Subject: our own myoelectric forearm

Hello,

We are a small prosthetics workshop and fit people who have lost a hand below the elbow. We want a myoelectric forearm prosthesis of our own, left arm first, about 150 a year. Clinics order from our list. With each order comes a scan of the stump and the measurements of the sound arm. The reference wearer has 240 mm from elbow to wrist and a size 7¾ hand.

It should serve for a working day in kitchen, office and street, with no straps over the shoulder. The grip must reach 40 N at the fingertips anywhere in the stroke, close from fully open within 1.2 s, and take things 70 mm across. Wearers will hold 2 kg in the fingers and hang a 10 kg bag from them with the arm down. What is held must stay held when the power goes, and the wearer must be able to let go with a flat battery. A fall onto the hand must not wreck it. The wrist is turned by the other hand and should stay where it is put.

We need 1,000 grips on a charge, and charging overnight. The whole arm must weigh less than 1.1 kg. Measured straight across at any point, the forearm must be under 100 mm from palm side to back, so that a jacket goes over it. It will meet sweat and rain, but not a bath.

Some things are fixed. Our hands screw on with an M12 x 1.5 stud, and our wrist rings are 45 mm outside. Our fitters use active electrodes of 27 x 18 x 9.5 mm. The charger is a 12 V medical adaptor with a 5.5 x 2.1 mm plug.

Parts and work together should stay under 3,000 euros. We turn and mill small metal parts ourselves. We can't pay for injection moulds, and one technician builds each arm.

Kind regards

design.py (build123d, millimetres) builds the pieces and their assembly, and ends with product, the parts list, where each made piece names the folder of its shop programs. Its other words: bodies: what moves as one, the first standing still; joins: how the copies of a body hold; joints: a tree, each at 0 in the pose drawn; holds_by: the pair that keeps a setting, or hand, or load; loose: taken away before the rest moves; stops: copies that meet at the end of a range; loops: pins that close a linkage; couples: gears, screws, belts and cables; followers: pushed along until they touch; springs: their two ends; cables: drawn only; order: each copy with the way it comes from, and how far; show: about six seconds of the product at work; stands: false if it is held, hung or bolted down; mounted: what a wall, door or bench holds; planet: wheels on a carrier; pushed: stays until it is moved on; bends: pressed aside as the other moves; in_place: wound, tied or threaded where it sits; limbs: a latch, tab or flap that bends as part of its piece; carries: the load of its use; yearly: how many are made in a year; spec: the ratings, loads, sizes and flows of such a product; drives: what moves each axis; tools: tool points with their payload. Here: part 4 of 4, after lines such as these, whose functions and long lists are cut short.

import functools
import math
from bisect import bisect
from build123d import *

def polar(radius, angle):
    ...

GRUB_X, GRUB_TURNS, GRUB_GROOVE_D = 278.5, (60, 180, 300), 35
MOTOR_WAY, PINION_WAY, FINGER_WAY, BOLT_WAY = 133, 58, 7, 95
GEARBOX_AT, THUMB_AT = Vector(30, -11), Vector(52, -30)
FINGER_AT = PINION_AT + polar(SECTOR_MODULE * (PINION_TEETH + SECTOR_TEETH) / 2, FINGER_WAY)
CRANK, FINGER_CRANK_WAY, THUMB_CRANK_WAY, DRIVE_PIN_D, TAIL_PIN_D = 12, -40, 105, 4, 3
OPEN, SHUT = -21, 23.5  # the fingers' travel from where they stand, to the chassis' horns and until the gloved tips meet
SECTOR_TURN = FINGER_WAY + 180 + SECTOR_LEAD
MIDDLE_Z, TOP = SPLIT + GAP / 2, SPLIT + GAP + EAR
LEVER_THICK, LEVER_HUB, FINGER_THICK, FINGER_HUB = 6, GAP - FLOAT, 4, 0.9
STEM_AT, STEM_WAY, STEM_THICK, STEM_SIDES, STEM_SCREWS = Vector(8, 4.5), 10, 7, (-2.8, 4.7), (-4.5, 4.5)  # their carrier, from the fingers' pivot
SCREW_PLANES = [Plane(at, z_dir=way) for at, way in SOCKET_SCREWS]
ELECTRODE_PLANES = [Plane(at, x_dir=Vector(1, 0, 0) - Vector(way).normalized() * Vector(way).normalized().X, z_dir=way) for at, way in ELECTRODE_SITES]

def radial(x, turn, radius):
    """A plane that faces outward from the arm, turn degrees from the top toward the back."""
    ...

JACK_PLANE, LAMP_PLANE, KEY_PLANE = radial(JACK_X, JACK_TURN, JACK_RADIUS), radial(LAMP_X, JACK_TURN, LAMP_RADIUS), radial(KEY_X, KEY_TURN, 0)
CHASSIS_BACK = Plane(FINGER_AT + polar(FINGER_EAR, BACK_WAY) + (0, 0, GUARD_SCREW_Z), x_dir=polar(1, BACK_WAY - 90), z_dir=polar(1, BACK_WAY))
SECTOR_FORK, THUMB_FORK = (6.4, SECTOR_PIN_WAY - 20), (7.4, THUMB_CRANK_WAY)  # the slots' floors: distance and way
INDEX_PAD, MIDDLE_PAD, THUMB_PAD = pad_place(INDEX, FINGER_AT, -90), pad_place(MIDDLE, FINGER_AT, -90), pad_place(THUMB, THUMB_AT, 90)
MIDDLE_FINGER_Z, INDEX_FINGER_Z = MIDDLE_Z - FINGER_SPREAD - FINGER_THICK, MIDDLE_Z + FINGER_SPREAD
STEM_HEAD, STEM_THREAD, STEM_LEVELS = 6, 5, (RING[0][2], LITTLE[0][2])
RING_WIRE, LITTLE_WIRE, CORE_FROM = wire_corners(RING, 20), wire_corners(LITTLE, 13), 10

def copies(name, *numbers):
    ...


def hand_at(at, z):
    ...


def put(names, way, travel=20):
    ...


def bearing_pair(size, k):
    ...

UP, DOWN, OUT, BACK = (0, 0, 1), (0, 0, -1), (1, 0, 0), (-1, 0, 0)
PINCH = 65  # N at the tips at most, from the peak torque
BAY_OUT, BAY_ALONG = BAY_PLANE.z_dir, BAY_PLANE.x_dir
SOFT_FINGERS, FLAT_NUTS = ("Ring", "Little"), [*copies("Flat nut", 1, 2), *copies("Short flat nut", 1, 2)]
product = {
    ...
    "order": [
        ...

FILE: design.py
        {"group": "housing", "steps": [{"put": ["Backlock housing-1"]}, put("Sun bush-1", UP), put("Ring gear-1", DOWN)]},
        {"group": "clutch", "steps": [{"put": ["Clutch hub-1"]}, *(put(name, DOWN) for name in ("Clutch disc-1", "Spur wheel-1", "Clutch disc-2", "Clutch spring-1", "Clutch nut-1"))]},
        {"group": "thumb", "steps": [{"put": ["Thumb-1"]}, put("Thumb pin-1", UP), put("Thumb link-1", polar(1, THUMB_CRANK_WAY - 30)), put("Tail pin-1", UP),
                                     put("Finger sector-1", polar(1, SECTOR_FORK[1] + SECTOR_TURN + 180)), put("Drive pin-1", UP, 30)]},
        {"group": "upper half", "steps": [
            {"put": ["Upper chassis-1"]}, *(put(bearing_pair(*b), DOWN) for b in ((695, 2), (683, 1))), put(["Finger bush-2", "Thumb bush-2"], DOWN),
            put(["Motor case-1", "Motor rotor-1"], DOWN), put(copies("Motor screw", 1, 2, 3), UP), put("Motor pulley-1", UP)]},
        {"group": "wrist", "steps": [{"put": ["Wrist body-1"]}, put("Friction ring-1", OUT), put("Friction ring-2", BACK)]},
        *({"group": f"{name} finger", "steps": [{"put": [f"{name} finger wire-1"]}, {"put": [f"{name} finger core-1"], "in_place": "poured"}]} for name in SOFT_FINGERS),
        {"group": "three fingers", "steps": [
            {"put": ["Finger carrier-1"]}, *(put(f"@{name} finger", polar(1, STEM_WAY), 12) for name in SOFT_FINGERS), put(copies("Wire screw", 1, 2), polar(1, STEM_WAY + 90)),
            put("Middle finger-1", UP), put(copies("Carrier screw", 1, 2), UP)]},
        {"group": "gear cover", "steps": [{"put": ["Gear cover-1"]}, put("Control board-1", UP), put(copies("Board screw", 1, 2, 3), UP)]},
        {"group": "base", "steps": [{"put": ["Hand base-1"]}, put("Coaxial socket-1", BACK)]},
        # The gearbox is stacked in the open, each piece resting on the one before. The motor is slid out to tension the belt before its screws are tightened.
        # The base brings the wrist's lead; that and the motor's are plugged in with the gear cover held 30 mm off, and laid round its peg as it closes
        {"group": "hand", "steps": [
            {"put": ["Lower chassis-1"]}, *(put(bearing_pair(695, k), UP, 30) for k in (1, 3, 4)), put(["Finger bush-1", "Thumb bush-1"], UP),
            put(copies("Chassis dowel", 1, 2), UP), put(copies("Foot dowel", 1, 2), BACK), put("@carrier", UP, 35), put("Sun pinion-1", UP), put("@housing", UP),
            put("Backlock cam-1", UP), put(copies("Lock roller", 1, 2, 3, 4), UP), put(copies("Lock spring", 1, 2), UP), put("@roller carrier", UP),
            put("Roller ring-1", UP), *(put(f"@roller {k}", UP) for k in (1, 2, 3)), put("Sun shaft-1", UP),
            put("Bolt spring-1", UP, 30), put("Release bolt-1", UP), put("Output pinion-1", UP, 40), put("@thumb", UP, 30), put("@upper half", UP, 50),
            put(copies("Chassis screw", 1, 2, 3), UP), put("Belt-1", UP), put("Sun pulley-1", UP), put("Release button-1", UP), put("Pivot washer-3", UP),
            put("Pivot screw-3", UP), put("Belt cover-1", UP), put(copies("Belt cover screw", 1, 2), UP),
            put("Spur pinion-1", DOWN), put("Pinion clip-1", polar(1, PINION_WAY + 180)), put("@clutch", DOWN), put("Clutch washer-1", DOWN), put("Clutch screw-1", DOWN),
            put("Pivot shaft-1", UP, 30), put("Index finger-1", UP), put("@three fingers", DOWN, 8), put("Pivot washer-1", DOWN), put("Pivot washer-2", UP),
            put("Pivot screw-1", DOWN), put("Pivot screw-2", UP), put("Sector guard-1", CHASSIS_BACK.z_dir), put(copies("Guard screw", 1, 2), CHASSIS_BACK.z_dir),
            *(put(f"Tip pad-{k}", way, 12) for k, (_, way) in enumerate((INDEX_PAD, MIDDLE_PAD, THUMB_PAD), 1)),
            put("@base", BACK), put(copies("Foot screw", 1, 2, 3, 4), BACK), put("@gear cover", DOWN, 30), put(copies("Gear cover screw", 1, 2), DOWN),
            put("Wrist sleeve-1", BACK), put("@wrist", BACK, 25),
            put("Thrust washer-1", BACK), put("Wrist spring-1", BACK), put("Wrist nut-1", BACK), put("Wrist nut screw-1", (0, 1, 0)), put("Inner hand-1", OUT, 150)]},
        *({"group": f"electrode {k}", "steps": [{"put": [f"Electrode-{k}"]}, put(f"Electrode seal-{k}", -p.z_dir)]} for k, p in enumerate(ELECTRODE_PLANES, 1)),
        {"group": "socket", "steps": [{"put": ["Inner socket-1"]}, *(put(f"@electrode {k}", p.z_dir) for k, p in enumerate(ELECTRODE_PLANES, 1))]},
        {"group": "plug", "steps": [{"put": ["Plug holder-1"]}, put("Coaxial plug-1", BACK, 30)]},
        {"group": "bay", "steps": [{"put": ["Battery holder-1"]}, put("Charge board-1", -BAY_OUT), put(copies("Charge board screw", 1, 2), -BAY_OUT)]},
        {"group": "lid", "steps": [{"put": ["Battery lid-1"]}, put("Battery pad-1", -BAY_OUT)]},
        {"put": ["Forearm shell-1"]}, put("Wrist casing-1", OUT, 30), put(copies("Lid insert", 1, 2), BAY_OUT), put("Power switch-1", UP, 30), put("Charge lamp-1", LAMP_PLANE.z_dir),
        put("Charge socket-1", JACK_PLANE.z_dir), put("Charge socket nut-1", -JACK_PLANE.z_dir, 12), put("Charge socket cap-1", JACK_PLANE.z_dir),
        {"put": ["@socket"], "path": [[-6, -0.5, 0], [-6, -0.8, -0.3], [-4, -0.2, 0.7], [-11, -1.5, 2.6], [-21, -4.5, 2.2], [-14, -3, -2.2], [-100, 0, 0]]},
        *({"put": [nut], "path": [list(p.z_dir * -24), [-120, -18, 40]]} for nut, p in zip(FLAT_NUTS, SCREW_PLANES)),
        *(put(f"Socket screw-{k}", p.z_dir) for k, p in enumerate(SCREW_PLANES, 1)),
        # The coaxial plug takes its four leads in front of the casing, and the charge board its own beside the bay; then each is pushed home
        put("@plug", OUT, 45), put("Key screw-1", KEY_PLANE.z_dir), put("@bay", BAY_OUT, 55), put("Battery-1", BAY_OUT, 30), put("@lid", BAY_OUT),
        put(copies("Lid screw", 1, 2), BAY_OUT), put("@hand", OUT, 30),
        *(put(f"Grub screw-{k}", radial(GRUB_X, turn, 0).z_dir) for k, turn in enumerate(GRUB_TURNS, 1)),
        put("Glove-1", OUT, 230),
    ],
    "show": [{"move": {"grip": OPEN}, "seconds": 1}, {"move": {"grip": SHUT}, "seconds": 1.4}, {"move": {"wrist": 70, "glove sleeve": 70}, "seconds": 1.2},
             {"move": {"grip": OPEN / 2}, "seconds": 1.1}, {"move": {"wrist": 0, "glove sleeve": 0, "grip": 0}, "seconds": 1.3}],
    "stands": False,
    "mounted": ["Inner socket-1"],  # on the wearer's stump
    "carries": [{"on": ["Index finger-1", "Middle finger-1"], "newtons": 100, "way": list(OUT)}],  # a bag on the hanging arm
    "spec": {"grams": 900,
             "volts": 7.2, "mates": [["Hand base-1", "M12x1.5"]],
             "loads": [{"on": "Thumb-1", "newtons": PINCH, "at": hand_at(THUMB_AT + THUMB_PAD[0], MIDDLE_Z), "way": list(THUMB_PAD[1].rotate(Axis.Z, -90))},
                       *({"on": f"{name} finger-1", "newtons": PINCH / 2, "at": hand_at(FINGER_AT + at, z + FINGER_THICK / 2), "way": list(way.rotate(Axis.Z, 90))}
                         for name, (at, way), z in (("Index", INDEX_PAD, INDEX_FINGER_Z), ("Middle", MIDDLE_PAD, MIDDLE_FINGER_Z))),
                       *({"on": f"{name} finger wire-1", "newtons": 25, "at": hand_at(FINGER_AT + corners[-1], level), "way": [0, 1, 0]}  # their share of the bag
                         for name, corners, level in zip(SOFT_FINGERS, (RING_WIRE, LITTLE_WIRE), STEM_LEVELS))]},
}
